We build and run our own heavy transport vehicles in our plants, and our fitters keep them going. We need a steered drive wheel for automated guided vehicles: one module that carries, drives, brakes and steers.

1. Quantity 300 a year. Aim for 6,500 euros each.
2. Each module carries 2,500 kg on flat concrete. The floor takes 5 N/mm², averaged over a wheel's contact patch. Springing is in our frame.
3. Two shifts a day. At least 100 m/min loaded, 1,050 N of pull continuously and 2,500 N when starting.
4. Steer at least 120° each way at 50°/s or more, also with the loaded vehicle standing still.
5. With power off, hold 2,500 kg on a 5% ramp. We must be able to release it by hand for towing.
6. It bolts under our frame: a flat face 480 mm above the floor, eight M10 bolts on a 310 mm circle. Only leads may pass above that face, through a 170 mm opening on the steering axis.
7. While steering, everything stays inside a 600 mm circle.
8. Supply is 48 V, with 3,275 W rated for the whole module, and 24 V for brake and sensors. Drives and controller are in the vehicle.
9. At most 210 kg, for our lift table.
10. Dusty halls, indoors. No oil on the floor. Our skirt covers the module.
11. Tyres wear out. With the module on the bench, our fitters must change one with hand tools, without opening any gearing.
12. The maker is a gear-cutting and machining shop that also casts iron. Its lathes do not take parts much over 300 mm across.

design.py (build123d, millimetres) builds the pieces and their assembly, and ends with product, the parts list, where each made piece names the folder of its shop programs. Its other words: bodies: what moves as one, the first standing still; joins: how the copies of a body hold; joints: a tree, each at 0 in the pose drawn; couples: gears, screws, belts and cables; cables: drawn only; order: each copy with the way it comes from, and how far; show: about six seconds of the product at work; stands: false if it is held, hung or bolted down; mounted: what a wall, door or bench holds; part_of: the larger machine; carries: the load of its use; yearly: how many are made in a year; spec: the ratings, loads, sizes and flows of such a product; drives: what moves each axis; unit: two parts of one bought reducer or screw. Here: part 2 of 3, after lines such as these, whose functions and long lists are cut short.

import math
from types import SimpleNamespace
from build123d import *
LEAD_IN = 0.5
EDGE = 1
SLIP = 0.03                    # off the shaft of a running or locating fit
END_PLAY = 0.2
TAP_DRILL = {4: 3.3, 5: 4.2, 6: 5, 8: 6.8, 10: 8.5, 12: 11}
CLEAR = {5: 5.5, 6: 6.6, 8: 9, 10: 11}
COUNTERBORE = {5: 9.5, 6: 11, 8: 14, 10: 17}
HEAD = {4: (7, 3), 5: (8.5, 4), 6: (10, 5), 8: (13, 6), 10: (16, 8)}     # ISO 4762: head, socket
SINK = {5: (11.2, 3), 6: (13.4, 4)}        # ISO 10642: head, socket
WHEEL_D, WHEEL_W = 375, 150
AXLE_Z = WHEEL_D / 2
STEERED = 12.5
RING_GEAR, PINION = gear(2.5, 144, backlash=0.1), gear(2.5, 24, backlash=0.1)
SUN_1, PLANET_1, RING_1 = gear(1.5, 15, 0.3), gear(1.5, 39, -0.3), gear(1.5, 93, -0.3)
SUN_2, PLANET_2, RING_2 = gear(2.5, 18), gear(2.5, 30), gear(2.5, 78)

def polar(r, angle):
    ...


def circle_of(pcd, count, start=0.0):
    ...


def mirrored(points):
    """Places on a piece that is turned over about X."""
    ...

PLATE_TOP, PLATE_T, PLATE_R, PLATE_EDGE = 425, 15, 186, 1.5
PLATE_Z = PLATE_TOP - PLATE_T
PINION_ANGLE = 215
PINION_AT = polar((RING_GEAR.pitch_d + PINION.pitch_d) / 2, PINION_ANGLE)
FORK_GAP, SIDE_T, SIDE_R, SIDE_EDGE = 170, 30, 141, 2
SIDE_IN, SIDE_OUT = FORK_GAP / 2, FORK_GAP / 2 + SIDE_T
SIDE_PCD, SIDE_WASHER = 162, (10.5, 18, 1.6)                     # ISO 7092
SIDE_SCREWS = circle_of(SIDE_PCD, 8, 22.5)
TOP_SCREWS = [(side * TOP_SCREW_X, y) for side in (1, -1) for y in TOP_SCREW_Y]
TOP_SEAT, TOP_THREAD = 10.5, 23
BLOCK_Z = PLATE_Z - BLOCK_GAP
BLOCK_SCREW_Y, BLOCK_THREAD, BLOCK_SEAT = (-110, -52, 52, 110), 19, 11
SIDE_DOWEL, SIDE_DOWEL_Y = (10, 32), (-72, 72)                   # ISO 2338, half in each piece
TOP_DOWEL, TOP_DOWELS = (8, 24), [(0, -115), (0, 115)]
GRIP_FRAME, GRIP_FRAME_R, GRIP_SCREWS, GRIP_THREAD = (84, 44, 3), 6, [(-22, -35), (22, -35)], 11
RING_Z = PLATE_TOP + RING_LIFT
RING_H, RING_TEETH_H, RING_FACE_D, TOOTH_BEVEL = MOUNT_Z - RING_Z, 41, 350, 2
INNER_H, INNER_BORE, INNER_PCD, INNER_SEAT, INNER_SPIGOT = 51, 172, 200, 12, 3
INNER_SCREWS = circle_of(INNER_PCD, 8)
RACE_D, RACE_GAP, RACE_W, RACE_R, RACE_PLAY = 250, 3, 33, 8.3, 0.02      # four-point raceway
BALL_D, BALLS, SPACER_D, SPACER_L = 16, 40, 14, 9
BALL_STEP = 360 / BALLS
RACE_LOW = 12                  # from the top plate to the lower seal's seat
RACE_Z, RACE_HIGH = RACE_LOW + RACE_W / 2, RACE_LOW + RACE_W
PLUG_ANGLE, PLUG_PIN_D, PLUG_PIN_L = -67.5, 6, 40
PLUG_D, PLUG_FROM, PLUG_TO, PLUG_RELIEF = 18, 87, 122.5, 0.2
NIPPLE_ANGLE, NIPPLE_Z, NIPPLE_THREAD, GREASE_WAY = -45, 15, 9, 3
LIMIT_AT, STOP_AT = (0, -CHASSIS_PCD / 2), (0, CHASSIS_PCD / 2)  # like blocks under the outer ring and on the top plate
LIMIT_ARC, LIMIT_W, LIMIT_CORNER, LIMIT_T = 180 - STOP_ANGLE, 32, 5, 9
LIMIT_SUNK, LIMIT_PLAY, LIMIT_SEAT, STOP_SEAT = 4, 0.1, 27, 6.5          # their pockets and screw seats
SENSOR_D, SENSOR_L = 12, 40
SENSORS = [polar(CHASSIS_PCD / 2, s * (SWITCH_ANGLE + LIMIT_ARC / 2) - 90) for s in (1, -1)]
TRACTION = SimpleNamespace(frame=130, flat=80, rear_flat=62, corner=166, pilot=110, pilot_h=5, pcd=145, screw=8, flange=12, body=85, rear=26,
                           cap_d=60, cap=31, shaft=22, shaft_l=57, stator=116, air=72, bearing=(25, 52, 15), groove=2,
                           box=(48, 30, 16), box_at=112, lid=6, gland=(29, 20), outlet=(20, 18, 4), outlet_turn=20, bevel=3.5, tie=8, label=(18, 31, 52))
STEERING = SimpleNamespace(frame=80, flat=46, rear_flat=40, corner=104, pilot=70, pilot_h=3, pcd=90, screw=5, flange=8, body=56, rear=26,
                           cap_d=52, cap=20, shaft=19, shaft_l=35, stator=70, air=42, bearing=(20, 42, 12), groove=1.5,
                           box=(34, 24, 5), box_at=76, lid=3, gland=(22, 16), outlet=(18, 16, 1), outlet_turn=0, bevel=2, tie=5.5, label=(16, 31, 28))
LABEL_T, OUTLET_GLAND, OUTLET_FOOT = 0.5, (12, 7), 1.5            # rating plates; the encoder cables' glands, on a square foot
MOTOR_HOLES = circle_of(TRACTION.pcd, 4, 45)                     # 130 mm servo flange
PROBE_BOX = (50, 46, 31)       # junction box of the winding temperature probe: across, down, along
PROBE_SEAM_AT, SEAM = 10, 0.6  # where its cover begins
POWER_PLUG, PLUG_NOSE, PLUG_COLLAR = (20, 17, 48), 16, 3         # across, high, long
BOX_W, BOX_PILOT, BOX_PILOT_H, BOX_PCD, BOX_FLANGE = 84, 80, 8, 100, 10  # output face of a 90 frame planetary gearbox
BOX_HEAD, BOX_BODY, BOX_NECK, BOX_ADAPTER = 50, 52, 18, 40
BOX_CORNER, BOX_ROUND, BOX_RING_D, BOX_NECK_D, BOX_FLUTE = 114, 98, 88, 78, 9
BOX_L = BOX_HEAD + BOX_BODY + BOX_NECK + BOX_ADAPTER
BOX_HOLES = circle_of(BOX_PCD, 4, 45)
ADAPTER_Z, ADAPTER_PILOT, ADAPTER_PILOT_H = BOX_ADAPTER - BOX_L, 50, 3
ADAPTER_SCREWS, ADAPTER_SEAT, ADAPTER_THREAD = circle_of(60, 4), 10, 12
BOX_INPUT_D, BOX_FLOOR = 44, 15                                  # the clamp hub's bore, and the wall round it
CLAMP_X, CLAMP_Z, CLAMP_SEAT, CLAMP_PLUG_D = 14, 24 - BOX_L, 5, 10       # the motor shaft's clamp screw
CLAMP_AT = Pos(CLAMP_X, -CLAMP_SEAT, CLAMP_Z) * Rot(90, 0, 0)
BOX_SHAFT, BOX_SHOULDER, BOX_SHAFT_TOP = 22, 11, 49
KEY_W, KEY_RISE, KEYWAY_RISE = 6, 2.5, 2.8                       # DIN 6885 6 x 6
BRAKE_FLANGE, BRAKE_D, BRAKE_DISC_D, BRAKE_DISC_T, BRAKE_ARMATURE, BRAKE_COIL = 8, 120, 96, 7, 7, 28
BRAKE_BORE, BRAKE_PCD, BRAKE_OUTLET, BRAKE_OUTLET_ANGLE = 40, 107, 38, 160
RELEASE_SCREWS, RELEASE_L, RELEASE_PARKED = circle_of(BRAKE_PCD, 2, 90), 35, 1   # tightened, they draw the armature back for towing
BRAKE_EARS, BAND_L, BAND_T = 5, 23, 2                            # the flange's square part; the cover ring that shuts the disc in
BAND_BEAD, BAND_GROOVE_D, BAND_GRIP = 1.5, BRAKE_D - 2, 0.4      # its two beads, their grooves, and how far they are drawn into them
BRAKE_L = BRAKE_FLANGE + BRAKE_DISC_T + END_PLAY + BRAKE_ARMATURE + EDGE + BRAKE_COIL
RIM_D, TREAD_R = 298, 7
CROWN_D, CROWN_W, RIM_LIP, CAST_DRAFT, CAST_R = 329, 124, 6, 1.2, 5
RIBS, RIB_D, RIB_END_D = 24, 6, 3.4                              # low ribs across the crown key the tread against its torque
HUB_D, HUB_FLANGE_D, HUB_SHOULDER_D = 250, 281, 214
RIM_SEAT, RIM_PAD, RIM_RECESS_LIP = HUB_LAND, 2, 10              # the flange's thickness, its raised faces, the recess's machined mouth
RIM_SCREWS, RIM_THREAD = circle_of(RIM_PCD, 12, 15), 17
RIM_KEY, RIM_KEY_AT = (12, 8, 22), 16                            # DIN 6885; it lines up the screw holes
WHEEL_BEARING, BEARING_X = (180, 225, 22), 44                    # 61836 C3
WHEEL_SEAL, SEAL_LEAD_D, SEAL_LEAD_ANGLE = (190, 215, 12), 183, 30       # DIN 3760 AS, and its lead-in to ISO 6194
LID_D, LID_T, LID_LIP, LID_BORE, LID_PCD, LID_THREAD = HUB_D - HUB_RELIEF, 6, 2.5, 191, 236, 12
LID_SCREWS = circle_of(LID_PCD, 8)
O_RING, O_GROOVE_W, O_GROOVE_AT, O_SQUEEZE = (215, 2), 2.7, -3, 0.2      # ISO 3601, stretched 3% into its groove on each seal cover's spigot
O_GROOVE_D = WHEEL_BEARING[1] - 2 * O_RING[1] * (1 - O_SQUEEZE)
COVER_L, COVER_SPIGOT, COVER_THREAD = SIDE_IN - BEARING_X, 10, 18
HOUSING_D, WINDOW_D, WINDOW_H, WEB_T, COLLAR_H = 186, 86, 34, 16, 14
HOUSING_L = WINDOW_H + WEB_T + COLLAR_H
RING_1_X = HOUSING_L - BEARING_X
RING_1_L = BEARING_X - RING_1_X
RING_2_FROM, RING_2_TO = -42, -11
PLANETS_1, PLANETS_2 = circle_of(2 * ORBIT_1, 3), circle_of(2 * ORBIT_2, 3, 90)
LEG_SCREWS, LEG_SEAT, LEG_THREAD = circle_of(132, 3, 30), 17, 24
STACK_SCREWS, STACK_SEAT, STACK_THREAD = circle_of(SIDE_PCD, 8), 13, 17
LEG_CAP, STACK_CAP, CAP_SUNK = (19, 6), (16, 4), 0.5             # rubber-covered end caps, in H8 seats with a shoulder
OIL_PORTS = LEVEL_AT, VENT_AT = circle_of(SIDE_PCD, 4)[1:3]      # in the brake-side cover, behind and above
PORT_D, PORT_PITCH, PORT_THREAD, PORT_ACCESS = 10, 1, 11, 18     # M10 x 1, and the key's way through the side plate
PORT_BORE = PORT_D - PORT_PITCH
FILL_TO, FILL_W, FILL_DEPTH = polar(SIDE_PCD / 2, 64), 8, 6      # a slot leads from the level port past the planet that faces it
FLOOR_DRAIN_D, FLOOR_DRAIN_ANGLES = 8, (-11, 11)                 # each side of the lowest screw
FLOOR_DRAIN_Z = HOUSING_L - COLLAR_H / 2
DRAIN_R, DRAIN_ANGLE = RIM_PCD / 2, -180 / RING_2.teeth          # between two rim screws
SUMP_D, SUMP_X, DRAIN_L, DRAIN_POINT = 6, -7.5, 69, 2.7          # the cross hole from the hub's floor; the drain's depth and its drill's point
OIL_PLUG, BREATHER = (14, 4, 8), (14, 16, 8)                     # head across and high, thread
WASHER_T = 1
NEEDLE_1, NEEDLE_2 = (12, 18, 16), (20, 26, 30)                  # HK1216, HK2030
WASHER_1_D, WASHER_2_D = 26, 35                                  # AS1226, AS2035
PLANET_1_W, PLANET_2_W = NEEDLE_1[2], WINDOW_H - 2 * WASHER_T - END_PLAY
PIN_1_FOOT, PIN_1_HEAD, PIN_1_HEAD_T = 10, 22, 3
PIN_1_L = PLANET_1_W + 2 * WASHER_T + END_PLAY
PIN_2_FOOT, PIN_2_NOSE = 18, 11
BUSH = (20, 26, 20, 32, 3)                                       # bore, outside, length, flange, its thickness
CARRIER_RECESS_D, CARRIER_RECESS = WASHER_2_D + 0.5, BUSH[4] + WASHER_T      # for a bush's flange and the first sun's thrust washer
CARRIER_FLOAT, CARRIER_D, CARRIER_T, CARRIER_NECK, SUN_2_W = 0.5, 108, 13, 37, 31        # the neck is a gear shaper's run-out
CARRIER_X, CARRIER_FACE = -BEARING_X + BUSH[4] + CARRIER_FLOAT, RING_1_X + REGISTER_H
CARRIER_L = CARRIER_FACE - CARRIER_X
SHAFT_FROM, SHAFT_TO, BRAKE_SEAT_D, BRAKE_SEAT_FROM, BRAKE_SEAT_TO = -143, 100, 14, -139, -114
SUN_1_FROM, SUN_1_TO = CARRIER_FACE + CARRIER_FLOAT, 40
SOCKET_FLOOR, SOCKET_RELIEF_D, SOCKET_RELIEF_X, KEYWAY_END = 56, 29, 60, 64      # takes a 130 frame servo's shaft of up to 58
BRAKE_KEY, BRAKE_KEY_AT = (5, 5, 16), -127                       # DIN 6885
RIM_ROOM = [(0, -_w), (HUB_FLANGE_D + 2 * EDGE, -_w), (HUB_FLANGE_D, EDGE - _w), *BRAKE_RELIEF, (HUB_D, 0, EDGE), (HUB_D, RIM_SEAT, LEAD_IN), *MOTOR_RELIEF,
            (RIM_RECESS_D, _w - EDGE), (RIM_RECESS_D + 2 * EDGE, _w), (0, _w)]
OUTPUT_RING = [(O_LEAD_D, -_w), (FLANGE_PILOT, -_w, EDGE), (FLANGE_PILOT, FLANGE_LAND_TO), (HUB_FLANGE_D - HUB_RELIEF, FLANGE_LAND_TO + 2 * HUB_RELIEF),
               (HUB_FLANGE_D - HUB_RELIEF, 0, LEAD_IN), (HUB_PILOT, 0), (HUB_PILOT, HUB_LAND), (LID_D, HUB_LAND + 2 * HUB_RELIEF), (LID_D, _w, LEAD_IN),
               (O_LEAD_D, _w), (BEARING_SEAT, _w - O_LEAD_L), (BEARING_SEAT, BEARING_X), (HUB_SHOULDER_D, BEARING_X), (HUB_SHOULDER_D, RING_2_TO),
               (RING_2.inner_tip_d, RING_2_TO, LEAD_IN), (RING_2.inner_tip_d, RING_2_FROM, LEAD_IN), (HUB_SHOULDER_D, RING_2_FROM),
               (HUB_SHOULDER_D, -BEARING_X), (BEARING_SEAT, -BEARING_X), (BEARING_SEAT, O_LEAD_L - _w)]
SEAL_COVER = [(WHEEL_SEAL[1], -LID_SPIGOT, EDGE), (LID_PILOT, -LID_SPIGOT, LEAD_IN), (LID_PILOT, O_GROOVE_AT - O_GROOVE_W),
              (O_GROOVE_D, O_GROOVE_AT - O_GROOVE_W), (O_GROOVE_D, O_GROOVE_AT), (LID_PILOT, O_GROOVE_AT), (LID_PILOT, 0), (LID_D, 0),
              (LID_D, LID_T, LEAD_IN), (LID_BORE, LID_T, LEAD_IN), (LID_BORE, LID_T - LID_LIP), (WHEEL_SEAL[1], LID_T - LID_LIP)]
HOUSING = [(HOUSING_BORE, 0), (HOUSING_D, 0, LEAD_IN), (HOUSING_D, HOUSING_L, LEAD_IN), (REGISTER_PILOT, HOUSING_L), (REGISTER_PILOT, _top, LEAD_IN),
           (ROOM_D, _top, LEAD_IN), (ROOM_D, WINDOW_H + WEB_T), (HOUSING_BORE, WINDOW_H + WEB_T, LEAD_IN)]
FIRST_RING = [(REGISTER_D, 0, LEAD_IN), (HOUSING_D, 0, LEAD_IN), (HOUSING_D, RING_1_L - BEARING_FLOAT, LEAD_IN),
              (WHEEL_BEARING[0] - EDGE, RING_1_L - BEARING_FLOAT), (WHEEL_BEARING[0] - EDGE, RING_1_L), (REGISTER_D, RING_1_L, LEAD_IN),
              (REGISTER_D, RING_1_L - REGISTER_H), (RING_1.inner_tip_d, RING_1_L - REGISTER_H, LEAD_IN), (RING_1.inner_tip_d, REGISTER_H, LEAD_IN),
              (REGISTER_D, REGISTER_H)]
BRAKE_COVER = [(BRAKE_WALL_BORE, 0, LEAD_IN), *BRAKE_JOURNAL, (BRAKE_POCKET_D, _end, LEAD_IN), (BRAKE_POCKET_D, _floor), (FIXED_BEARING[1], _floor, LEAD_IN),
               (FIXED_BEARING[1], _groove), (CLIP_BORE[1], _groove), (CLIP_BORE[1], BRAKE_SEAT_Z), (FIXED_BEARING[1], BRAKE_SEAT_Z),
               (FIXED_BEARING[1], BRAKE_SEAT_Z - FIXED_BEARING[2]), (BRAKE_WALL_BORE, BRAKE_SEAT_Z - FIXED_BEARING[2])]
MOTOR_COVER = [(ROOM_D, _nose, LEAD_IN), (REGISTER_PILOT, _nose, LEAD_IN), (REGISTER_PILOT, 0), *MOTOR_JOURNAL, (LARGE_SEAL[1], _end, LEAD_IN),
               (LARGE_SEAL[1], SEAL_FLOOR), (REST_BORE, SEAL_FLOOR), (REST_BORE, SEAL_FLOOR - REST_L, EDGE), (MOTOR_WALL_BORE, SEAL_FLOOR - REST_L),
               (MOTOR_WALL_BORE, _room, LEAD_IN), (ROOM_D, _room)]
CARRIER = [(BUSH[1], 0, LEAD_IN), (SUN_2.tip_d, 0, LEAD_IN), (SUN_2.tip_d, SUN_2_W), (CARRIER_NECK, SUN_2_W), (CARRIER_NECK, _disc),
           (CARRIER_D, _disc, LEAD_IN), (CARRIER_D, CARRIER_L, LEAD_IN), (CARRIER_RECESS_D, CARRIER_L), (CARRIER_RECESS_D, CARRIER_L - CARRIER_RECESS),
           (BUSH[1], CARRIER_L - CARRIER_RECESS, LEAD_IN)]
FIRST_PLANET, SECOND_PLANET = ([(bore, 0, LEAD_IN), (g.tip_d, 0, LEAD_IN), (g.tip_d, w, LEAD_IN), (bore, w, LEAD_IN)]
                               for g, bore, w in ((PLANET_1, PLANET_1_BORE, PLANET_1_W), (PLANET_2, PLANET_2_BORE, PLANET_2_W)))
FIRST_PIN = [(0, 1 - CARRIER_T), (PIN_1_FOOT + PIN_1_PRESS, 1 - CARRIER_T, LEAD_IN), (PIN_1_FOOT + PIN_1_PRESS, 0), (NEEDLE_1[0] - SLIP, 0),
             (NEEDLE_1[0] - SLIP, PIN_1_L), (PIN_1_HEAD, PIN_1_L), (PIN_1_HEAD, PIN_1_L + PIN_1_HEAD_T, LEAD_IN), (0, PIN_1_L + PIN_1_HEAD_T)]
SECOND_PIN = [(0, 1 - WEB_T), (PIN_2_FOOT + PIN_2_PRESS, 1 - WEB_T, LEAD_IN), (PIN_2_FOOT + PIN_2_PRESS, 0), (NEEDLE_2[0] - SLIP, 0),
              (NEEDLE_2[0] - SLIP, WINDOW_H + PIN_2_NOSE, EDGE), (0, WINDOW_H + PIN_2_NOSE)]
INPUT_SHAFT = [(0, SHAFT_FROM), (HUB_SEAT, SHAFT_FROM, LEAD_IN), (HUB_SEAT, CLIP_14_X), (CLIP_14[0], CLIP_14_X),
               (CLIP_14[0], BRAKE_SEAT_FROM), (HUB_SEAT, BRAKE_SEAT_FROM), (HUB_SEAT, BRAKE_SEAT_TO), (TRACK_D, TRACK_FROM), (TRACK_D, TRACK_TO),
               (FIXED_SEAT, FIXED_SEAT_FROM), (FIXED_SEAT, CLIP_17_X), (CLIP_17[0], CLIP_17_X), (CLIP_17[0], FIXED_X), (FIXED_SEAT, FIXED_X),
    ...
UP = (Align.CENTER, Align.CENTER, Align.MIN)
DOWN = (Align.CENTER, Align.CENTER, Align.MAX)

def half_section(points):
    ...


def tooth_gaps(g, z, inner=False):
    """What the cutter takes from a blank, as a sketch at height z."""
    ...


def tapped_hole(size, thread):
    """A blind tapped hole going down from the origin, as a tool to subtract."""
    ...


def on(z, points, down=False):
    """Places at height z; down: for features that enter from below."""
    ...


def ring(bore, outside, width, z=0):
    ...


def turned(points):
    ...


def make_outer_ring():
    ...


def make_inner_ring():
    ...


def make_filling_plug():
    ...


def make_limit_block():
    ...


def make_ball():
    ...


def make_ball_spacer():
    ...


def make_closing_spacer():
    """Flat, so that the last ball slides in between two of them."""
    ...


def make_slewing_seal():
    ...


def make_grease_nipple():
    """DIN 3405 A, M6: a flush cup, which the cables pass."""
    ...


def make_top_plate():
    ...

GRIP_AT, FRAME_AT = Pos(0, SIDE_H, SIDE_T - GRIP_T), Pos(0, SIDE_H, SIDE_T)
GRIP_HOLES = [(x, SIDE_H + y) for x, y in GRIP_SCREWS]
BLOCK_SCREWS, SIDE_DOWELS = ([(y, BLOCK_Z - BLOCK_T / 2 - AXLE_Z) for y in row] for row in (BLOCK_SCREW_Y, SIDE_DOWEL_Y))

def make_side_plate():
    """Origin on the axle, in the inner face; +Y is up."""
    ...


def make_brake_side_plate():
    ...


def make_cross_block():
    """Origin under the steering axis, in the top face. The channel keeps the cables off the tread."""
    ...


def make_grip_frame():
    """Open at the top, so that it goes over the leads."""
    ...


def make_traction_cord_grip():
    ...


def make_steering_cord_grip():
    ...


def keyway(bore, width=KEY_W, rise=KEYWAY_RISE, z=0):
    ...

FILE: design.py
# ---------------------------------------------------------------- wheel
def rim_outside(past=0):
    """What the tread is cast on, drafted from the middle; past: more length at both ends."""
    taper, shoulder, lip = 2 * math.tan(math.radians(CAST_DRAFT)), CROWN_W / 2, WHEEL_W / 2 - RIM_LIP
    side = [(CROWN_D - taper * shoulder, shoulder), (RIM_D + taper * RIM_LIP, lip), (RIM_D - taper * past, WHEEL_W / 2 + past), (0, WHEEL_W / 2 + past)]
    section = half_section([*((d, -z) for d, z in side[::-1]), (CROWN_D, 0), *side])
    rib = turned([(0, CAST_R - shoulder), (RIB_END_D, CAST_R - shoulder), (RIB_D, 0), (RIB_END_D, shoulder - CAST_R), (0, shoulder - CAST_R)])
    with BuildPart(mode=Mode.PRIVATE) as part:
        revolve(section, Axis.Z)
        fillet([e for e in part.edges().filter_by(GeomType.CIRCLE) if shoulder - EDGE < abs(e.center().Z) < lip + EDGE], CAST_R)
        with Locations(circle_of(CROWN_D - taper * shoulder, RIBS, 180 / RIBS)):
            add(rib)
    return part.part


def cored(points):
    """The room inside the rim, its two reliefs rounded."""
    section = half_section(points)
    with BuildPart(mode=Mode.PRIVATE) as part:
        revolve(section, Axis.Z)
        fillet([e for e in part.edges().filter_by(GeomType.CIRCLE) if abs(e.radius - RIM_D / 2) < 0.01], CAST_R)
    return part.part


def make_tread():
    rim = rim_outside(EDGE)
    with BuildPart() as part:
        Cylinder(WHEEL_D / 2, WHEEL_W)
        fillet(part.edges().filter_by(GeomType.CIRCLE), TREAD_R)
        add(rim, mode=Mode.SUBTRACT)
    return part.part


RIM_KEY_DEPTH, RIM_KEYWAY_RISE = 5, 3.3


def make_rim():
    outside, room = rim_outside(), cored(RIM_ROOM)
    with BuildPart() as part:
        add(outside)
        add(room, mode=Mode.SUBTRACT)
        extrude(keyway(HUB_D, RIM_KEY[0], RIM_KEYWAY_RISE), RIM_SEAT, mode=Mode.SUBTRACT)
        with BuildSketch(), Locations(RIM_SCREWS):
            Circle(CLEAR[8] / 2)
        extrude(amount=RIM_SEAT, mode=Mode.SUBTRACT)
    return part.part


def key_seat(radius, z, key):
    """The floor of a keyseat that lies along the axis, that far from it."""
    with BuildSketch(Plane(origin=(radius, 0, z), x_dir=(0, 0, 1), z_dir=(1, 0, 0))) as sketch:
        SlotOverall(key[2], key[0])
    return sketch.sketch


DRAIN_AT = Pos(*polar(DRAIN_R, DRAIN_ANGLE), -WHEEL_W / 2) * Rot(180, 0, 0)


def make_output_ring():
    drain = turned([(0, 0), (PORT_D, 0), (PORT_D, -PORT_THREAD), (PORT_BORE, -PORT_THREAD), (PORT_BORE, -DRAIN_L), (0, -DRAIN_L - DRAIN_POINT)])
    with BuildPart() as part:
        revolve(half_section(OUTPUT_RING), Axis.Z)
        with Locations(on(WHEEL_W / 2, LID_SCREWS) + on(-WHEEL_W / 2, LID_SCREWS, down=True)):
            add(tapped_hole(5, LID_THREAD), mode=Mode.SUBTRACT)
        with Locations(RIM_SCREWS):
            add(tapped_hole(8, RIM_THREAD), mode=Mode.SUBTRACT)
        with Locations(DRAIN_AT):
            add(drain, mode=Mode.SUBTRACT)
        with Locations(Rot(0, 0, DRAIN_ANGLE) * Pos(0, 0, SUMP_X) * Rot(0, 90, 0)):
            Cylinder(SUMP_D / 2, DRAIN_R, align=UP, mode=Mode.SUBTRACT)
        extrude(key_seat(HUB_D / 2 - RIM_KEY_DEPTH, RIM_KEY_AT, RIM_KEY), RIM_KEY[1], mode=Mode.SUBTRACT)
        extrude(tooth_gaps(RING_2, RING_2_FROM, inner=True), RING_2_TO - RING_2_FROM, dir=(0, 0, 1), mode=Mode.SUBTRACT)
    return part.part


def make_seal_cover():
    with BuildPart() as part:
        revolve(half_section(SEAL_COVER), Axis.Z)
        with Locations(on(LID_T, LID_SCREWS)):
            CounterSinkHole(CLEAR[5] / 2, SINK[5][0] / 2, LID_T, 90)
    return part.part


# ---------------------------------------------------------------- reducer
def make_reducer_housing():
    with BuildPart() as part:
        revolve(half_section(HOUSING), Axis.Z)
        with BuildSketch(), Locations(PLANETS_2):                # windows through which the second planets reach the output ring
            Circle(WINDOW_D / 2)
        extrude(amount=WINDOW_H, mode=Mode.SUBTRACT)
        with Locations(PLANETS_2):
            Hole(PIN_2_FOOT / 2)
        with Locations(on(0, LEG_SCREWS, down=True)):
            Hole(10 / 2, LEG_THREAD)
            Hole(TAP_DRILL[10] / 2)
        with Locations(on(HOUSING_L, STACK_SCREWS)):
            add(tapped_hole(8, STACK_THREAD), mode=Mode.SUBTRACT)
        with Locations([Rot(0, 0, angle) * Pos(0, 0, FLOOR_DRAIN_Z) * Rot(0, 90, 0) for angle in FLOOR_DRAIN_ANGLES]):
            Cylinder(FLOOR_DRAIN_D / 2, HOUSING_D, align=UP, mode=Mode.SUBTRACT)
    return part.part


def capped_seat(size, seat, cap):
    """A screw's counterbore with the seat of its cap, going down from the origin, as a tool to subtract."""
    d, shoulder = cap[0], -cap[1] - CAP_SUNK
    with BuildPart(mode=Mode.PRIVATE) as hole:
        revolve(half_section([(0, 0), (d + 2 * LEAD_IN, 0), (d, -LEAD_IN), (d, shoulder), (COUNTERBORE[size], shoulder), (COUNTERBORE[size], -seat),
                              (CLEAR[size], -seat), (CLEAR[size], -COVER_L), (0, -COVER_L)]), Axis.Z)
    return hole.part


def make_brake_side_cover():
    with BuildPart() as part:
        revolve(half_section(BRAKE_COVER), Axis.Z)
        with Locations(on(COVER_L, SIDE_SCREWS)):
            add(tapped_hole(10, COVER_THREAD), mode=Mode.SUBTRACT)
        with Locations(on(COVER_L, mirrored(LEG_SCREWS))):
            add(capped_seat(10, LEG_SEAT, LEG_CAP), mode=Mode.SUBTRACT)
        with Locations(mirrored(PLANETS_2)):
            Hole(NEEDLE_2[0] / 2, PIN_2_NOSE + 2)
        with Locations(on(COVER_L, mirrored(OIL_PORTS))):
            Hole(PORT_D / 2, PORT_THREAD)
            Hole(PORT_BORE / 2)
        with BuildSketch():
            SlotArc(Edge.make_line(*mirrored([LEVEL_AT, FILL_TO])), FILL_W)
        extrude(amount=FILL_DEPTH, mode=Mode.SUBTRACT)
    return part.part


def make_motor_side_cover():
    with BuildPart() as part:
        revolve(half_section(MOTOR_COVER), Axis.Z)
        with Locations(on(COVER_L, SIDE_SCREWS)):
            add(tapped_hole(10, COVER_THREAD), mode=Mode.SUBTRACT)
        with Locations(on(COVER_L, STACK_SCREWS)):
            add(capped_seat(8, STACK_SEAT, STACK_CAP), mode=Mode.SUBTRACT)
    return part.part


def make_first_ring():
    with BuildPart() as part:
        revolve(half_section(FIRST_RING), Axis.Z)
        with Locations(STACK_SCREWS):
            Hole(CLEAR[8] / 2)
        extrude(tooth_gaps(RING_1, 0, inner=True), RING_1_L, dir=(0, 0, 1), mode=Mode.SUBTRACT)
    return part.part


def make_carrier():
    with BuildPart() as part:
        revolve(half_section(CARRIER), Axis.Z)
        with Locations(on(CARRIER_L, PLANETS_1)):
            Hole(PIN_1_FOOT / 2, CARRIER_T)
        extrude(tooth_gaps(SUN_2, 0), SUN_2_W, dir=(0, 0, 1), mode=Mode.SUBTRACT)
    return part.part


def make_first_planet():
    with BuildPart() as part:
        revolve(half_section(FIRST_PLANET), Axis.Z)
        extrude(tooth_gaps(PLANET_1, 0), PLANET_1_W, dir=(0, 0, 1), mode=Mode.SUBTRACT)
    return part.part


def make_second_planet():
    with BuildPart() as part:
        revolve(half_section(SECOND_PLANET), Axis.Z)
        extrude(tooth_gaps(PLANET_2, 0), PLANET_2_W, dir=(0, 0, 1), mode=Mode.SUBTRACT)
    return part.part


def make_first_pin():
    with BuildPart() as part:
        revolve(half_section(FIRST_PIN), Axis.Z)
    return part.part


def make_second_pin():
    with BuildPart() as part:
        revolve(half_section(SECOND_PIN), Axis.Z)
    return part.part


BRAKE_KEY_DEPTH = 3


def make_input_shaft():
    with BuildPart() as part:
        revolve(half_section(INPUT_SHAFT), Axis.Z)
        extrude(keyway(TRACTION.shaft, z=KEYWAY_END), SHAFT_TO - KEYWAY_END, mode=Mode.SUBTRACT)
        extrude(key_seat(BRAKE_SEAT_D / 2 - BRAKE_KEY_DEPTH, BRAKE_KEY_AT, BRAKE_KEY), BRAKE_KEY[1], mode=Mode.SUBTRACT)
        extrude(tooth_gaps(SUN_1, SUN_1_FROM), SUN_1_TO - SUN_1_FROM, dir=(0, 0, 1), mode=Mode.SUBTRACT)
    return part.part


# ---------------------------------------------------------------- standard parts
def socket_screw(size, length):
    """ISO 4762."""
    head, socket = HEAD[size]
    with BuildPart() as part:
        revolve(half_section([(0, -length), (size, -length, 0.5), (size, 0), (head, 0), (head, size, size / 10), (0, size)]), Axis.Z)
        with BuildSketch(Plane.XY.offset(size)):
            RegularPolygon(socket / 2, 6, major_radius=False)
        extrude(amount=-0.55 * size, mode=Mode.SUBTRACT)
    return part.part


def countersunk_screw(size, length):
    """ISO 10642."""
    head, socket = SINK[size]
    with BuildPart() as part:
        revolve(half_section([(0, -length), (size, -length, 0.5), (size, (size - head) / 2), (head, 0), (0, 0)]), Axis.Z)
        with BuildSketch():
            RegularPolygon(socket / 2, 6, major_radius=False)
        extrude(amount=-0.4 * size, mode=Mode.SUBTRACT)
    return part.part


def port_plug(size, vented=False):
    """M10 x 1 with a hexagon socket and a captive sealing ring. The breather's head holds a baffle and a filter."""
    head, high, length = size
    with BuildPart() as part:
        revolve(half_section([(0, -length), (PORT_D, -length, LEAD_IN), (PORT_D, 0), (head, 0), (head, high, LEAD_IN), (0, high)]), Axis.Z)
        with BuildSketch(Plane.XY.offset(high)):
            RegularPolygon(5 / 2, 6, major_radius=False)
        extrude(amount=-5, mode=Mode.SUBTRACT)
        if vented:
            Hole(3 / 2)
    return part.part


def end_cap(size):
    """A steel cup in a rubber skin, its back on z = 0, open to the oil below."""
    d, high = size
    return turned([(0, 0), (d, 0), (d, -high, LEAD_IN), (d - 3, -high), (d - 3, -1.5), (0, -1.5)])


def dowel(d, length):
    return turned([(0, 0), (d, 0, d / 10), (d, length, d / 10), (0, length)])


def parallel_key(key):
    """DIN 6885 form A, along Z, its underside at x = 0."""
    with BuildPart() as part:
        extrude(key_seat(0, 0, key), key[1])
    return part.part


def bearing_ring(size, outer):
    bore, outside, width = size
    split = bore + 0.32 * (outside - bore)
    if outer:
        return turned([(split + 0.5, 0), (outside, 0, 0.3), (outside, width, 0.3), (split + 0.5, width)])
    return turned([(bore, 0, 0.3), (split, 0), (split, width), (bore, width, 0.3)])


def lip_seal(size, dust_lip=False):
    """DIN 3760 form A, or AS with a dust lip: its back on z = 0, open to the oil above."""
    shaft, outside, width = size
    heel = [(shaft + 2, 2.5), (shaft - 0.2, 1.2), (shaft - 0.2, 0.8)] if dust_lip else []
    return turned([(shaft + 2, 0), (outside, 0), (outside, width), (outside - 3, width), (outside - 3, 1.5), (shaft + 5, 1.5),
                   (shaft + 5, width - 1), (shaft + 1, width - 1), (shaft - 0.4, width - 2), (shaft + 2, width - 4), *heel])


def make_cover_ring():
    """As fitted, stretched onto the floor of its groove."""
    with BuildPart() as part:
        Torus((O_GROOVE_D + O_RING[1]) / 2, O_RING[1] / 2)
    return part.part


def circlip(size):
    with BuildPart() as part:
        add(ring(*size))
        Box(size[1], 3, 2 * size[2], align=(Align.MAX, Align.CENTER, Align.CENTER), mode=Mode.SUBTRACT)
    return part.part


def make_carrier_bush():
    bore, outside, length, flange, thick = BUSH
    return turned([(bore, -thick), (flange, -thick), (flange, 0), (outside, 0), (outside, length - thick, LEAD_IN), (bore, length - thick)])


def make_limit_sensor():
    return turned([(0, 0), (SENSOR_D, 0, 0.5), (SENSOR_D, 6 - SENSOR_L), (9, 6 - SENSOR_L), (7, -SENSOR_L), (0, -SENSOR_L)])


def make_sensor_nut():
    with BuildPart() as part:
        with BuildSketch():
            RegularPolygon(18 / 2, 6, major_radius=False)
            Circle(SENSOR_D / 2, mode=Mode.SUBTRACT)
        extrude(amount=6)
    return part.part


def plug(width, height, length, keys=(0,)):
    """Keyed plug along Z, its cable boot ending at z = 0; keys: where its coding ribs stand, across."""
    boot = length / 3
    with BuildPart() as part:
        with BuildSketch():
            RectangleRounded(0.7 * width, 0.7 * height, 0.3 * height)
        with BuildSketch(Plane.XY.offset(boot)):
            RectangleRounded(width, height, 0.3 * height)
        loft()
        extrude(part.faces().sort_by(Axis.Z)[-1], length - boot)
        with Locations([(x, height / 2, length) for x in keys]):
            Box(width / 4 / len(keys), 2, boot, align=DOWN)
        with BuildSketch(Plane.XY.offset(length)):
            RectangleRounded(width - 3, height - 3, 0.2 * height)
        extrude(amount=-boot, mode=Mode.SUBTRACT)
    return part.part

def make_power_plug():
    """Single pole, along Z: a tapered grip with ribs, a collar, and the keyed nose."""
    width, height, length = POWER_PLUG
    collar = length - PLUG_NOSE - PLUG_COLLAR
    with BuildPart() as part:
        with BuildSketch():
            RectangleRounded(0.7 * width, 0.7 * height, 0.3 * height)
        with BuildSketch(Plane.XY.offset(collar)):
            RectangleRounded(width - 2, height - 2, 0.3 * height)
        loft()
        with BuildSketch(Plane.XY.offset(collar / 6)), GridLocations(width / 5, 0, 2, 1):
            Rectangle(1.2, height - 2)
        extrude(amount=2 * collar / 3)
        with BuildSketch(Plane.XY.offset(collar)):
            RectangleRounded(width, height, 0.3 * height)
        extrude(amount=PLUG_COLLAR)
        with BuildSketch(Plane.XY.offset(length)):
            RectangleRounded(width - 2, height - 2, 2)
            with Locations((0, height / 2 - 1)):
                Rectangle(width / 4, 3)
            RectangleRounded(width - 5, height - 5, 1, mode=Mode.SUBTRACT)
        extrude(amount=-PLUG_NOSE)
    return part.part


# ---------------------------------------------------------------- servo motors: mounting face at z = 0, shaft up, gland toward +Y
def servo_section(m, z, width, grooved=False):
    """Square with hollowed corners, which leave room for the flange screws and their driver."""
    half, flat = m.frame / 2, width / 2
    with BuildSketch(Plane.XY.offset(z)) as sketch:
        Rectangle(m.frame, width)
        Rectangle(width, m.frame)
        RegularPolygon(half, 8, major_radius=False, rotation=22.5)
        fillet([v for v in sketch.vertices() if max(abs(v.X), abs(v.Y)) > half - 0.01], m.groove)
        if grooved:
            with PolarLocations(half, 4), Locations([(0, s * k * flat) for s in (1, -1) for k in (0.62, 0.76)]):
                Circle(m.groove / 2 + 0.2, mode=Mode.SUBTRACT)
    return sketch.sketch


def gland_place(m):
    return Pos(0, m.frame / 2 + m.box[2], -m.box_at) * Rot(-90, 0, 0)


def outlet_place(m):
    _, along, high = m.outlet
    return Rot(0, 0, -m.outlet_turn) * Pos(0, m.cap_d / 2 + high + OUTLET_FOOT, 2 + along / 2 - m.flange - m.body - m.rear - m.cap) * Rot(-90, 0, 0)


def servo_flange(m):
    with BuildPart() as part:
        with BuildSketch():
            Rectangle(m.frame, m.frame)
            Circle(m.corner / 2, mode=Mode.INTERSECT)
        extrude(amount=-m.flange)
        chamfer(part.edges().group_by(Axis.Z)[0], EDGE)
        Cylinder(m.pilot / 2, m.pilot_h, align=UP)
        with Locations(circle_of(m.pcd, 4, 45)):
            Hole(CLEAR[m.screw] / 2)
        Hole(m.bearing[0] / 2 + 0.5)
        with Locations((0, 0, -m.flange)):
            Cylinder(m.bearing[1] / 2, m.flange - 1, align=UP, mode=Mode.SUBTRACT)
    return part.part


def servo_frame(m):
    with BuildPart() as part:
        extrude(servo_section(m, -m.flange, m.flat, grooved=True), -m.body)
        Hole(m.stator / 2)
    return part.part


def servo_stator(m):
    """Twelve slots, with the winding heads at both ends."""
    head = m.body / 7
    with BuildPart() as part:
        with BuildSketch(Plane.XY.offset(-m.flange - head)):
            Circle(m.stator / 2)
            Circle(m.air / 2 + 0.5, mode=Mode.SUBTRACT)
            with PolarLocations(m.air / 2, 12):
                Rectangle(m.air / 8, m.air / 20, mode=Mode.SUBTRACT)
        extrude(amount=2 * head - m.body)
        add(ring(1.16 * m.air, m.stator - 6, m.body - 4, 2 - m.flange - m.body))
    return part.part


def servo_rotor(m):
    head, back, tail = m.body / 7, -m.flange - m.body, -m.flange - m.body - m.rear - m.cap / 2
    with BuildPart() as part:
        revolve(half_section([(0, m.shaft_l), (m.shaft - SLIP, m.shaft_l, LEAD_IN), (m.shaft - SLIP, m.pilot_h), (m.bearing[0] - SLIP, m.pilot_h),
                              (m.bearing[0] - SLIP, -m.flange - head), (m.air, -m.flange - head), (m.air, back + head), (m.bearing[0] - SLIP, back + head),
                              (m.bearing[0] - SLIP, back - m.rear), (8 - SLIP, back - m.rear), (8 - SLIP, tail), (0, tail)]), Axis.Z)
        if m is TRACTION:
            extrude(key_seat(0, m.shaft_l - 17, (KEY_W, KEY_W, 28)), m.shaft / 2 + KEY_RISE)
    return part.part


def servo_rear(m):
    """Rear shield with its terminal box."""
    back = -m.flange - m.body
    across, along, high = m.box
    section, face = servo_section(m, back, m.rear_flat), scale(servo_section(m, 0, m.rear_flat), 1 - 2 * m.bevel / m.frame)
    ties = [(sx * (m.frame / 2 - 0.7 * m.tie), sy * (m.rear_flat / 2 - 0.2 * m.tie)) for sx in (1, -1) for sy in (1, -1)]
    with BuildPart() as part:
        extrude(section, m.bevel - m.rear)
        loft([Pos(0, 0, m.bevel - m.rear) * section, Pos(0, 0, back - m.rear) * face], ruled=True)
        extrude(servo_section(m, back, m.flat), -m.rear / 3)                                     # the band that meets the frame
        with Locations((0, m.frame / 2, -m.box_at)):
            Box(across, high - m.lid, along, align=(Align.CENTER, Align.MIN, Align.CENTER))
        with BuildSketch(Plane.XZ.offset(m.lid - high - m.frame / 2)), Locations((0, -m.box_at)):        # its lid, on four screws
            RectangleRounded(across + 2, along + 2, 3)
        extrude(amount=-m.lid)
        with Locations(gland_place(m)), GridLocations(across - 5, along - 5, 2, 2):
            Cylinder(m.tie / 3.5, m.tie / 4, align=UP)
        with Locations(on(back - m.rear / 2, ties)):                                             # tie bolts, their heads in open pockets
            Cylinder(0.85 * m.tie, m.rear, align=DOWN, mode=Mode.SUBTRACT)
            Cylinder(m.tie / 2, 0.6 * m.tie, align=DOWN)
        Hole(m.bearing[0] / 2 + 0.5)
        with Locations((0, 0, back)):
            Cylinder(m.bearing[1] / 2, m.bearing[2], align=DOWN, mode=Mode.SUBTRACT)
    return part.part


def servo_cap(m):
    """Encoder cap with its cable outlet."""
    face = -m.flange - m.body - m.rear
    across, along, high = m.outlet
    with BuildPart() as part:
        with BuildSketch(Plane.XY.offset(face)):
            RectangleRounded(m.cap_d + 2, m.cap_d + 2, m.cap_d / 6)
        extrude(amount=-m.cap / 6)
        with Locations(on(face - m.cap / 6, circle_of(m.cap_d + 10, 4, 45))):
            Cylinder(m.frame / 44, 3, align=DOWN)
        with Locations((0, 0, face)):
            Cylinder(m.cap_d / 2, m.cap, align=DOWN)
        fillet(part.edges().group_by(Axis.Z)[0], 2)
        with BuildSketch(Plane(outlet_place(m)).offset(-OUTLET_FOOT)):
            RectangleRounded(across, along, 2)
        extrude(amount=-high - m.cap_d / 4)
        with Locations((0, 0, face)):
            Cylinder(m.cap_d / 2 - 3, m.cap - 3, align=DOWN, mode=Mode.SUBTRACT)
    return part.part


def servo_encoder(m):
    face = -m.flange - m.body - m.rear
    with BuildPart() as part:
        add(ring(8, 0.6 * m.cap_d, m.cap / 2, face - m.cap / 2))
        with Locations(on(face - m.cap / 2, circle_of(0.45 * m.cap_d, 3))):
            Cylinder(2, 3, align=DOWN)
        with Locations((0, 0, face - m.cap / 2 - 3)):            # its board
            Cylinder(0.33 * m.cap_d, 1.6, align=DOWN)
    return part.part


def gland(across, high):
    """Metal cable gland, standing on z = 0."""
    with BuildPart() as part:
        revolve(half_section([(0, 0), (0.85 * across, 0), (0.85 * across, 0.45 * high), (across, 0.45 * high), (across, high, across / 12),
                              (0.72 * across, high), (0.72 * across, high - 2), (0, high - 2)]), Axis.Z)
        for z, h in ((0, 0.25), (0.45, 0.3)):
            with BuildSketch(Plane.XY.offset(z * high)):
                RegularPolygon(across / 2 + 0.2, 6, major_radius=False)
            extrude(amount=h * high)
    return part.part


def encoder_gland(m):
    across, along, _ = m.outlet
    body = gland(*OUTLET_GLAND)
    with BuildPart() as part:
        with BuildSketch():
            RectangleRounded(across, along, 2)
        extrude(amount=-OUTLET_FOOT)
        with GridLocations(across - 4, along - 4, 2, 2):
            Cylinder(1.3, 1, align=UP)
        add(body)
    return part.part


def rating_plate(m):
    across, along, at = m.label
    with BuildPart() as part:
        with BuildSketch(Plane.XZ.offset(-m.frame / 2)), Locations((0, -at)):
            RectangleRounded(across, along, 1)
        extrude(amount=-LABEL_T)
    return part.part


def make_probe_box():
    across, down, along = PROBE_BOX
    with BuildPart() as part:
        Box(along, across, down, align=(Align.MIN, Align.MIN, Align.MAX))
        fillet(part.edges().filter_by(Axis.X).group_by(Axis.Z)[0], 2)
        with BuildSketch(Plane.YZ.offset(PROBE_SEAM_AT)), Locations((across / 2, 0)):
            Rectangle(across, 2 * down)
            RectangleRounded(across - 2 * SEAM, 2 * (down - SEAM), 2, mode=Mode.SUBTRACT)
        extrude(amount=SEAM, mode=Mode.SUBTRACT)
        with Locations([Pos(x, 0, 9 - down) * Rot(90, 0, 0) for x in (along / 2, along - 6)]):
            Cylinder(2.5, 1.5, align=UP)
    return part.part


# ---------------------------------------------------------------- steering gearbox: mounting face at z = 0
def squared(corner, z):
    with BuildSketch(Plane.XY.offset(z)) as sketch:
        Rectangle(BOX_W, BOX_W)
        Circle(corner / 2, mode=Mode.INTERSECT)
    return sketch.sketch


def make_gearbox_head():
    with BuildPart() as part:
        extrude(squared(BOX_CORNER, 0), -BOX_FLANGE)
        extrude(squared(BOX_ROUND, -BOX_FLANGE), BOX_FLANGE - BOX_HEAD)
        with Locations(on(-BOX_FLANGE, BOX_HOLES)):
            Cylinder(BOX_FLUTE, BOX_HEAD, align=DOWN, mode=Mode.SUBTRACT)
        Cylinder(BOX_PILOT / 2, BOX_PILOT_H, align=UP)
        with Locations(BOX_HOLES):
            Hole(CLEAR[6] / 2)
        Hole(30 / 2)
    return part.part


def make_gearbox_body():
    """Ring gear housing and neck. The flange screws and their driver pass its corners."""
    floor, nose = ADAPTER_Z + BOX_FLOOR, ADAPTER_Z + LEAD_IN - ADAPTER_PILOT_H
    with BuildPart() as part:
        extrude(squared(BOX_RING_D, -BOX_HEAD), -BOX_BODY)
        revolve(half_section([(0, nose), (ADAPTER_PILOT - SLIP, nose, LEAD_IN), (ADAPTER_PILOT - SLIP, ADAPTER_Z), (BOX_NECK_D, ADAPTER_Z),
                              (BOX_NECK_D, ADAPTER_Z + BOX_NECK), (0, ADAPTER_Z + BOX_NECK)]), Axis.Z)
        revolve(half_section([(0, -BOX_HEAD), (64, -BOX_HEAD), (64, floor), (BOX_INPUT_D, floor), (BOX_INPUT_D, nose), (0, nose)]), Axis.Z, mode=Mode.SUBTRACT)
        with Locations(on(ADAPTER_Z, ADAPTER_SCREWS)):
            Cylinder(5 / 2, ADAPTER_THREAD, align=UP, mode=Mode.SUBTRACT)
    return part.part


def make_gearbox_adapter():
    top, bottom, recess = ADAPTER_Z, -BOX_L, ADAPTER_Z - ADAPTER_PILOT_H
    with BuildPart() as part:
        extrude(squared(BOX_CORNER - 4, top), -BOX_ADAPTER)
        revolve(half_section([(BOX_NECK_D, top), (BOX_CORNER, top), (BOX_CORNER, top - 14)]), Axis.Z, mode=Mode.SUBTRACT)
        with Locations(CLAMP_AT):                                # way to the clamp screw
            Cylinder(CLAMP_PLUG_D / 2, BOX_W, align=UP, mode=Mode.SUBTRACT)
        revolve(half_section([(0, top), (ADAPTER_PILOT + 2 * LEAD_IN, top), (ADAPTER_PILOT, top - LEAD_IN), (ADAPTER_PILOT, recess), (BOX_INPUT_D, recess),
                              (BOX_INPUT_D, bottom + 4), (STEERING.pilot, bottom + 4), (STEERING.pilot, bottom + LEAD_IN),
                              (STEERING.pilot + 2 * LEAD_IN, bottom), (0, bottom)]), Axis.Z, mode=Mode.SUBTRACT)
        with Locations(on(bottom, ADAPTER_SCREWS, down=True)):
            CounterBoreHole(CLEAR[5] / 2, COUNTERBORE[5] / 2, ADAPTER_SEAT)
        with Locations(on(bottom, circle_of(STEERING.pcd, 4, 45))):
            Cylinder(5 / 2, 12, align=UP, mode=Mode.SUBTRACT)
    return part.part


def make_gearbox_output():
    """Output shaft with its key, and the planet carriers."""
    drum = ADAPTER_Z + BOX_FLOOR + 1
    with BuildPart() as part:
        revolve(half_section([(0, drum), (63, drum), (63, -BOX_HEAD - 0.05), (30 - SLIP, -BOX_HEAD - 0.05), (30 - SLIP, BOX_SHOULDER),
                              (BOX_SHAFT - SLIP, BOX_SHOULDER), (BOX_SHAFT - SLIP, BOX_SHAFT_TOP, LEAD_IN), (6, BOX_SHAFT_TOP),
                              (6, BOX_SHAFT_TOP - 16), (0, BOX_SHAFT_TOP - 16)]), Axis.Z)
        extrude(key_seat(BOX_SHAFT / 2 - 3.5, (BOX_SHOULDER + BOX_SHAFT_TOP) / 2, (KEY_W, KEY_W, 32)), KEY_W)
    return part.part


def make_gearbox_input():
    """Slit clamp hub for the motor's shaft."""
    top, mouth, floor = ADAPTER_Z + BOX_FLOOR + 0.5, CLAMP_Z - 14, STEERING.shaft_l + 1 - BOX_L
    with BuildPart() as part:
        revolve(half_section([(0, top), (BOX_INPUT_D - SLIP, top), (BOX_INPUT_D - SLIP, top - 6), (42, top - 6), (42, mouth),
                              (STEERING.shaft, mouth, LEAD_IN), (STEERING.shaft, floor), (0, floor)]), Axis.Z)
        with Locations((0, 0, mouth)):
            Box(22, 1.5, floor - mouth, align=(Align.MIN, Align.CENTER, Align.MIN), mode=Mode.SUBTRACT)
        with Locations(CLAMP_AT):
            Cylinder(9 / 2, 20, align=UP, mode=Mode.SUBTRACT)
            Cylinder(CLEAR[5] / 2, CLAMP_SEAT, align=DOWN, mode=Mode.SUBTRACT)
            Cylinder(5 / 2, 25, align=DOWN, mode=Mode.SUBTRACT)
    return part.part


def blanking_plug(d):
    return turned([(0, -5), (d, -5, LEAD_IN), (d, 0), (d + 3, 0), (d + 3, 1, LEAD_IN), (0, 1)])


# ---------------------------------------------------------------- brake: mounting face at z = 0
BRAKE_PAD = Rot(0, 0, BRAKE_OUTLET_ANGLE) * Pos(BRAKE_D / 2, 0, BRAKE_OUTLET) * Rot(0, 90, 0)


def make_brake_body():
    """Flange, armature and coil body on three sleeves."""
    armature = BRAKE_FLANGE + BRAKE_DISC_T + END_PLAY
    with BuildPart() as part:
        with BuildSketch():
            Rectangle(TRACTION.frame, TRACTION.frame)
            Circle(TRACTION.corner / 2, mode=Mode.INTERSECT)
        extrude(amount=BRAKE_EARS)
        Cylinder(BRAKE_D / 2, BRAKE_FLANGE, align=UP)
        Cylinder(TRACTION.pilot / 2, 3, align=DOWN)
        add(ring(BRAKE_BORE, BRAKE_D - 2, BRAKE_ARMATURE, armature))
        add(ring(BRAKE_BORE, BRAKE_D, BRAKE_COIL, BRAKE_L - BRAKE_COIL))
        for z in (BRAKE_EARS, BRAKE_EARS + BAND_L - BAND_BEAD):
            add(ring(BAND_GROOVE_D, BRAKE_D, BAND_BEAD, z), mode=Mode.SUBTRACT)
        with Locations(BRAKE_PAD):                               # pad for the gland
            Box(16, 16, 4, align=DOWN)
        with Locations(on(0, circle_of(BRAKE_PCD, 3))):
            Cylinder(4.5, BRAKE_L + 5, align=UP)
        with Locations(on(armature, RELEASE_SCREWS)):            # tapped in the armature, clear in the coil body
            Cylinder(6 / 2, BRAKE_ARMATURE, align=UP, mode=Mode.SUBTRACT)
        with Locations(on(BRAKE_L, RELEASE_SCREWS)):
            Hole(CLEAR[6] / 2, BRAKE_COIL)
        with Locations(MOTOR_HOLES):
            Hole(CLEAR[8] / 2)
        Hole(BRAKE_BORE / 2)
    return part.part


def make_brake_cover_ring():
    """A rubber band from the flange to the coil body, which keeps oil and dust off the disc."""
    bead, outside, start, end = BAND_GROOVE_D - BAND_GRIP, BRAKE_D + 2 * BAND_T, BRAKE_EARS, BRAKE_EARS + BAND_L
    return turned([(bead, start), (outside, start), (outside, end, LEAD_IN), (bead, end), (bead, end - BAND_BEAD), (BRAKE_D, end - BAND_BEAD),
                   (BRAKE_D, start + BAND_BEAD), (bead, start + BAND_BEAD)])


def make_brake_disc():
    # The friction disc slides on its hub's splines; the two are drawn as one
    with BuildPart() as part:
        add(ring(BRAKE_SEAT_D, 30, BRAKE_SEAT_TO - BRAKE_SEAT_FROM, -SIDE_OUT - BRAKE_SEAT_TO))
        add(ring(BRAKE_SEAT_D, BRAKE_DISC_D, BRAKE_DISC_T, BRAKE_FLANGE + END_PLAY / 2))
        extrude(keyway(BRAKE_SEAT_D, BRAKE_KEY[0], 2.3, -2), 30, mode=Mode.SUBTRACT)
    return part.part


# ---------------------------------------------------------------- where things stand
FLIP = Rot(180, 0, 0)
AXLE = Pos(0, 0, AXLE_Z) * Rot(0, 90, 0)                         # Z along the axle, X down
OUTER_RING_AT = Pos(0, 0, RING_Z) * Rot(0, 0, -STEERED)
INNER_RING_AT = Pos(0, 0, PLATE_TOP) * Rot(0, 0, PLUG_ANGLE)
SIDES = [Rot(0, 0, a) * Location(Plane(origin=(SIDE_IN, 0, AXLE_Z), x_dir=(0, 1, 0), z_dir=(1, 0, 0))) for a in (0, 180)]
TRACTION_AT = Location(Plane(origin=(SIDE_OUT, 0, AXLE_Z), x_dir=(0, -1, 0), z_dir=(-1, 0, 0)))
GEARBOX_AT = Pos(*PINION_AT, PLATE_Z)
STEERING_AT = GEARBOX_AT * Pos(0, 0, -BOX_L) * Rot(0, 0, 180)
PINION_TURN = Rot(0, 0, PINION_ANGLE - 180 + 180 / PINION.teeth)
OUTPUT_TURN = Rot(0, 0, 180 / RING_2.teeth)
BALL_PLACES = [INNER_RING_AT * Pos(*polar(RACE_D / 2, k * BALL_STEP), RACE_Z) for k in range(BALLS)]       # counted from the plug
SPACER_PLACES = [INNER_RING_AT * Rot(0, 0, (k + 0.5) * BALL_STEP) * Pos(polar(RACE_D / 2, BALL_STEP / 2)[0], 0, RACE_Z) * Rot(90, 0, 0) for k in range(1, BALLS - 1)]
CLOSING_PLACES = [INNER_RING_AT * Pos(polar(RACE_D / 2, BALL_STEP / 2)[0], s * polar(RACE_D / 4, BALL_STEP)[1], RACE_Z) * Rot(90, 0, 0) for s in (1, -1)]
WHEEL_ENDS = [AXLE, AXLE * FLIP]


def axial(x, at=(0, 0)):
    return AXLE * Pos(*at, x)


def servo_bearings(m):
    return [Pos(0, 0, -1 - m.bearing[2]), Pos(0, 0, -m.flange - m.body - m.bearing[2])]


BRAKE_AT = axial(-SIDE_OUT) * FLIP
BRAKE_GLAND_AT = BRAKE_AT * BRAKE_PAD


def lying(at, heading):
    """A plug that lies level, its boot at that point."""
    return Location(Plane(origin=at, x_dir=(*polar(1, heading + 90), 0), z_dir=(*polar(1, heading), 0)))


# The leads end in plugs, most of which lie in the bearing's bore.
RED_PLUG, YELLOW_PLUG, BLUE_PLUG = lying((22, 37, 465), 180), lying((-2, -52, 466), 12), lying((-4, -6, 467), 208)
STEERING_PLUG, TRACTION_ENCODER_PLUG, STEERING_ENCODER_PLUG = lying((-26, 42, 444), 217), lying((5, 73, 458), 196), lying((-4, -25, 439), 0)
BRAKE_PLUG, RIGHT_LIMIT_PLUG, LEFT_LIMIT_PLUG = lying((-51, -58, 461), 326), lying((-33, -47, 456), 355), lying((11, -58, 392), 335)
PROBE_PLUG = Pos(145, -55, 33) * FLIP

if __name__ == "__main__":
    ball, spacer, closing_spacer = make_ball(), make_ball_spacer(), make_closing_spacer()
    slewing_seal, grip_frame, oil_plug = make_slewing_seal(), make_grip_frame(), port_plug(OIL_PLUG)
    seal_cover, sunk_screw, bush = make_seal_cover(), countersunk_screw(5, 16), make_carrier_bush()
    first_planet, second_planet, first_pin, second_pin = make_first_planet(), make_second_planet(), make_first_pin(), make_second_pin()
    first_needles, second_needles = ring(*NEEDLE_1), ring(*NEEDLE_2)
    first_washer, second_washer = ring(NEEDLE_1[0], WASHER_1_D, WASHER_T), ring(NEEDLE_2[0], WASHER_2_D, WASHER_T)
    wheel_inner, wheel_outer, wheel_seal = bearing_ring(WHEEL_BEARING, False), bearing_ring(WHEEL_BEARING, True), lip_seal(WHEEL_SEAL, dust_lip=True)
    sensor, sensor_nut, limit_block, top_dowel = make_limit_sensor(), make_sensor_nut(), make_limit_block(), dowel(*TOP_DOWEL)
    cover_ring, leg_cap, stack_cap = make_cover_ring(), end_cap(LEG_CAP), end_cap(STACK_CAP)
    side_dowel, side_washer, release_screw = dowel(*SIDE_DOWEL), ring(*SIDE_WASHER), socket_screw(6, RELEASE_L)
    m10x50, m10x45, m10x35, m10x25 = (socket_screw(10, length) for length in (50, 45, 35, 25))
    m8x65, m8x45, m8x25, m8x20 = (socket_screw(8, length) for length in (65, 45, 25, 20))
    m6x20, m5x40, m5x16, m5x12 = socket_screw(6, 20), socket_screw(5, 40), socket_screw(5, 16), socket_screw(5, 12)
    power_plug = make_power_plug()
    traction_bearing, steering_bearing = ring(*TRACTION.bearing), ring(*STEERING.bearing)
    window_floor, planet_1_x, planet_2_x = WINDOW_H - BEARING_X, CARRIER_FACE + WASHER_T + END_PLAY / 2, WASHER_T + END_PLAY / 2 - BEARING_X

    assembly = Compound(children=[
        OUTER_RING_AT * make_outer_ring(),  # Outer ring-1
        OUTER_RING_AT * Pos(*LIMIT_AT, LIMIT_SUNK - LIMIT_T) * limit_block,  # Limit block-1
        OUTER_RING_AT * Pos(*LIMIT_AT, RING_H - LIMIT_SEAT) * socket_screw(6, 25),  # Limit screw-1
        INNER_RING_AT * make_inner_ring(),  # Inner ring-1
        *[place * ball for place in BALL_PLACES],  # Ball
        *[place * spacer for place in SPACER_PLACES],  # Ball spacer
        *[place * closing_spacer for place in CLOSING_PLACES],  # Closing spacer
        INNER_RING_AT * Plane(origin=(PLUG_FROM, 0, RACE_Z), x_dir=(0, 1, 0), z_dir=(1, 0, 0)).location * make_filling_plug(),  # Filling plug-1
        INNER_RING_AT * Pos(INNER_PCD / 2, 0, INNER_H - PLUG_PIN_L) * dowel(PLUG_PIN_D, PLUG_PIN_L),  # Plug pin-1
        INNER_RING_AT * Rot(0, 0, NIPPLE_ANGLE) * Pos(INNER_BORE / 2 - 0.1, 0, NIPPLE_Z) * Rot(0, -90, 0) * make_grease_nipple(),  # Grease nipple-1
        Pos(0, 0, PLATE_TOP + RACE_HIGH) * slewing_seal,  # Slewing seal-1
        Pos(0, 0, PLATE_TOP + RACE_LOW) * FLIP * slewing_seal,  # Slewing seal-2
        *[place * m10x50 for place in on(PLATE_TOP + INNER_H - INNER_SEAT, INNER_SCREWS)],  # Ring screw
        Pos(0, 0, PLATE_Z) * make_top_plate(),  # Top plate-1
        *[place * m10x25 for place in on(PLATE_TOP - TOP_SEAT, TOP_SCREWS)],  # Top screw
        *[place * top_dowel for place in on(BLOCK_Z - TOP_DOWEL[1] / 2, TOP_DOWELS)],  # Top dowel
        Pos(*STOP_AT, PLATE_TOP + LIMIT_T - LIMIT_SUNK) * FLIP * limit_block,  # Limit block-2
        Pos(*STOP_AT, PLATE_Z + STOP_SEAT) * FLIP * socket_screw(6, 12),  # Stop screw-1
        *[place * sensor for place in on(PLATE_TOP, SENSORS)],  # Limit sensor
        *[place * sensor_nut for place in on(PLATE_Z, SENSORS, down=True)],  # Sensor nut
        SIDES[0] * make_side_plate(),  # Side plate-1
        SIDES[1] * make_brake_side_plate(),  # Brake side plate-1
        *[side * place * side_washer for side in SIDES for place in on(SIDE_T, SIDE_SCREWS)],  # Side washer
        *[side * place * m10x45 for side in SIDES for place in on(SIDE_T + SIDE_WASHER[2], SIDE_SCREWS)],  # Side screw
        *[SIDES[1] * place * side_dowel for place in on(-SIDE_DOWEL[1] / 2, SIDE_DOWELS)],  # Side dowel
        SIDES[0] * GRIP_AT * make_traction_cord_grip(),  # Traction cord grip-1
        SIDES[1] * GRIP_AT * make_steering_cord_grip(),  # Steering cord grip-1
        *[side * FRAME_AT * grip_frame for side in SIDES],  # Grip frame
        *[side * place * m5x12 for side in SIDES for place in on(SIDE_T + GRIP_FRAME[2], GRIP_HOLES)],  # Grip screw
        Pos(0, 0, BLOCK_Z) * make_cross_block(),  # Cross block-1
        *[side * place * m10x35 for side in SIDES for place in on(SIDE_T - BLOCK_SEAT, BLOCK_SCREWS)],  # Block screw
        AXLE * OUTPUT_TURN * make_tread(),  # Tread-1
        AXLE * OUTPUT_TURN * make_rim(),  # Rim-1
        AXLE * OUTPUT_TURN * Pos(HUB_D / 2 - RIM_KEY_DEPTH, 0, RIM_KEY_AT) * parallel_key(RIM_KEY),  # Rim key-1
        *[AXLE * OUTPUT_TURN * place * m8x45 for place in on(RIM_SEAT, RIM_SCREWS)],  # Rim screw
        AXLE * OUTPUT_TURN * make_output_ring(),  # Output ring-1
        *[AXLE * OUTPUT_TURN * turn * Pos(0, 0, WHEEL_W / 2) * seal_cover for turn in (Rot(), FLIP)],  # Seal cover
        *[AXLE * OUTPUT_TURN * turn * place * sunk_screw for turn in (Rot(), FLIP) for place in on(WHEEL_W / 2 + LID_T, LID_SCREWS)],  # Cover screw
        *[end * Pos(0, 0, WHEEL_W / 2 + LID_T - LID_LIP) * FLIP * wheel_seal for end in WHEEL_ENDS],  # Wheel seal
        *[end * Pos(0, 0, WHEEL_W / 2 + O_GROOVE_AT - O_GROOVE_W / 2) * cover_ring for end in WHEEL_ENDS],  # Cover O-ring
        *[end * Pos(0, 0, BEARING_X) * wheel_inner for end in WHEEL_ENDS],  # Wheel bearing inner
        *[end * Pos(0, 0, BEARING_X) * wheel_outer for end in WHEEL_ENDS],  # Wheel bearing outer
        axial(-BEARING_X) * make_reducer_housing(),  # Reducer housing-1
        axial(-BEARING_X) * FLIP * make_brake_side_cover(),  # Brake side cover-1
        *[axial(LEG_SEAT - SIDE_IN, at) * FLIP * m10x45 for at in LEG_SCREWS],  # Leg screw
        *[axial(CAP_SUNK - SIDE_IN, at) * FLIP * leg_cap for at in LEG_SCREWS],  # Leg cap
        AXLE * OUTPUT_TURN * DRAIN_AT * oil_plug,  # Oil plug-1
        axial(-SIDE_IN, LEVEL_AT) * FLIP * oil_plug,  # Oil plug-2
        axial(-SIDE_IN, VENT_AT) * FLIP * port_plug(BREATHER, vented=True),  # Breather-1
        axial(RING_1_X) * make_first_ring(),  # First ring-1
        axial(BEARING_X) * make_motor_side_cover(),  # Motor side cover-1
        *[axial(SIDE_IN - STACK_SEAT, at) * m8x65 for at in STACK_SCREWS],  # Stack screw
        *[axial(SIDE_IN - CAP_SUNK, at) * stack_cap for at in STACK_SCREWS],  # Stack cap
        *[axial(window_floor, at) * FLIP * second_pin for at in PLANETS_2],  # Second pin
        *[axial(planet_2_x, at) * Rot(0, 0, 180 / PLANET_2.teeth) * second_planet for at in PLANETS_2],  # Second planet
        *[axial(planet_2_x + (PLANET_2_W - NEEDLE_2[2]) / 2, at) * second_needles for at in PLANETS_2],  # Second needle bearing
        *[axial(x, at) * second_washer for x in (window_floor - WASHER_T, -BEARING_X) for at in PLANETS_2],  # Second washer
        axial(CARRIER_X) * make_carrier(),  # Carrier-1
        axial(CARRIER_X) * bush,  # Carrier bush-1
        axial(CARRIER_FACE - CARRIER_RECESS) * FLIP * bush,  # Carrier bush-2
        axial(CARRIER_FACE - WASHER_T) * second_washer,  # Sun washer-1
        *[axial(CARRIER_FACE, at) * first_pin for at in PLANETS_1],  # First pin
        *[axial(planet_1_x, at) * first_planet for at in PLANETS_1],  # First planet
        *[axial(planet_1_x, at) * first_needles for at in PLANETS_1],  # First needle bearing
        *[axial(x, at) * first_washer for x in (CARRIER_FACE, CARRIER_FACE + PIN_1_L - WASHER_T) for at in PLANETS_1],  # First washer
        AXLE * make_input_shaft(),  # Input shaft-1
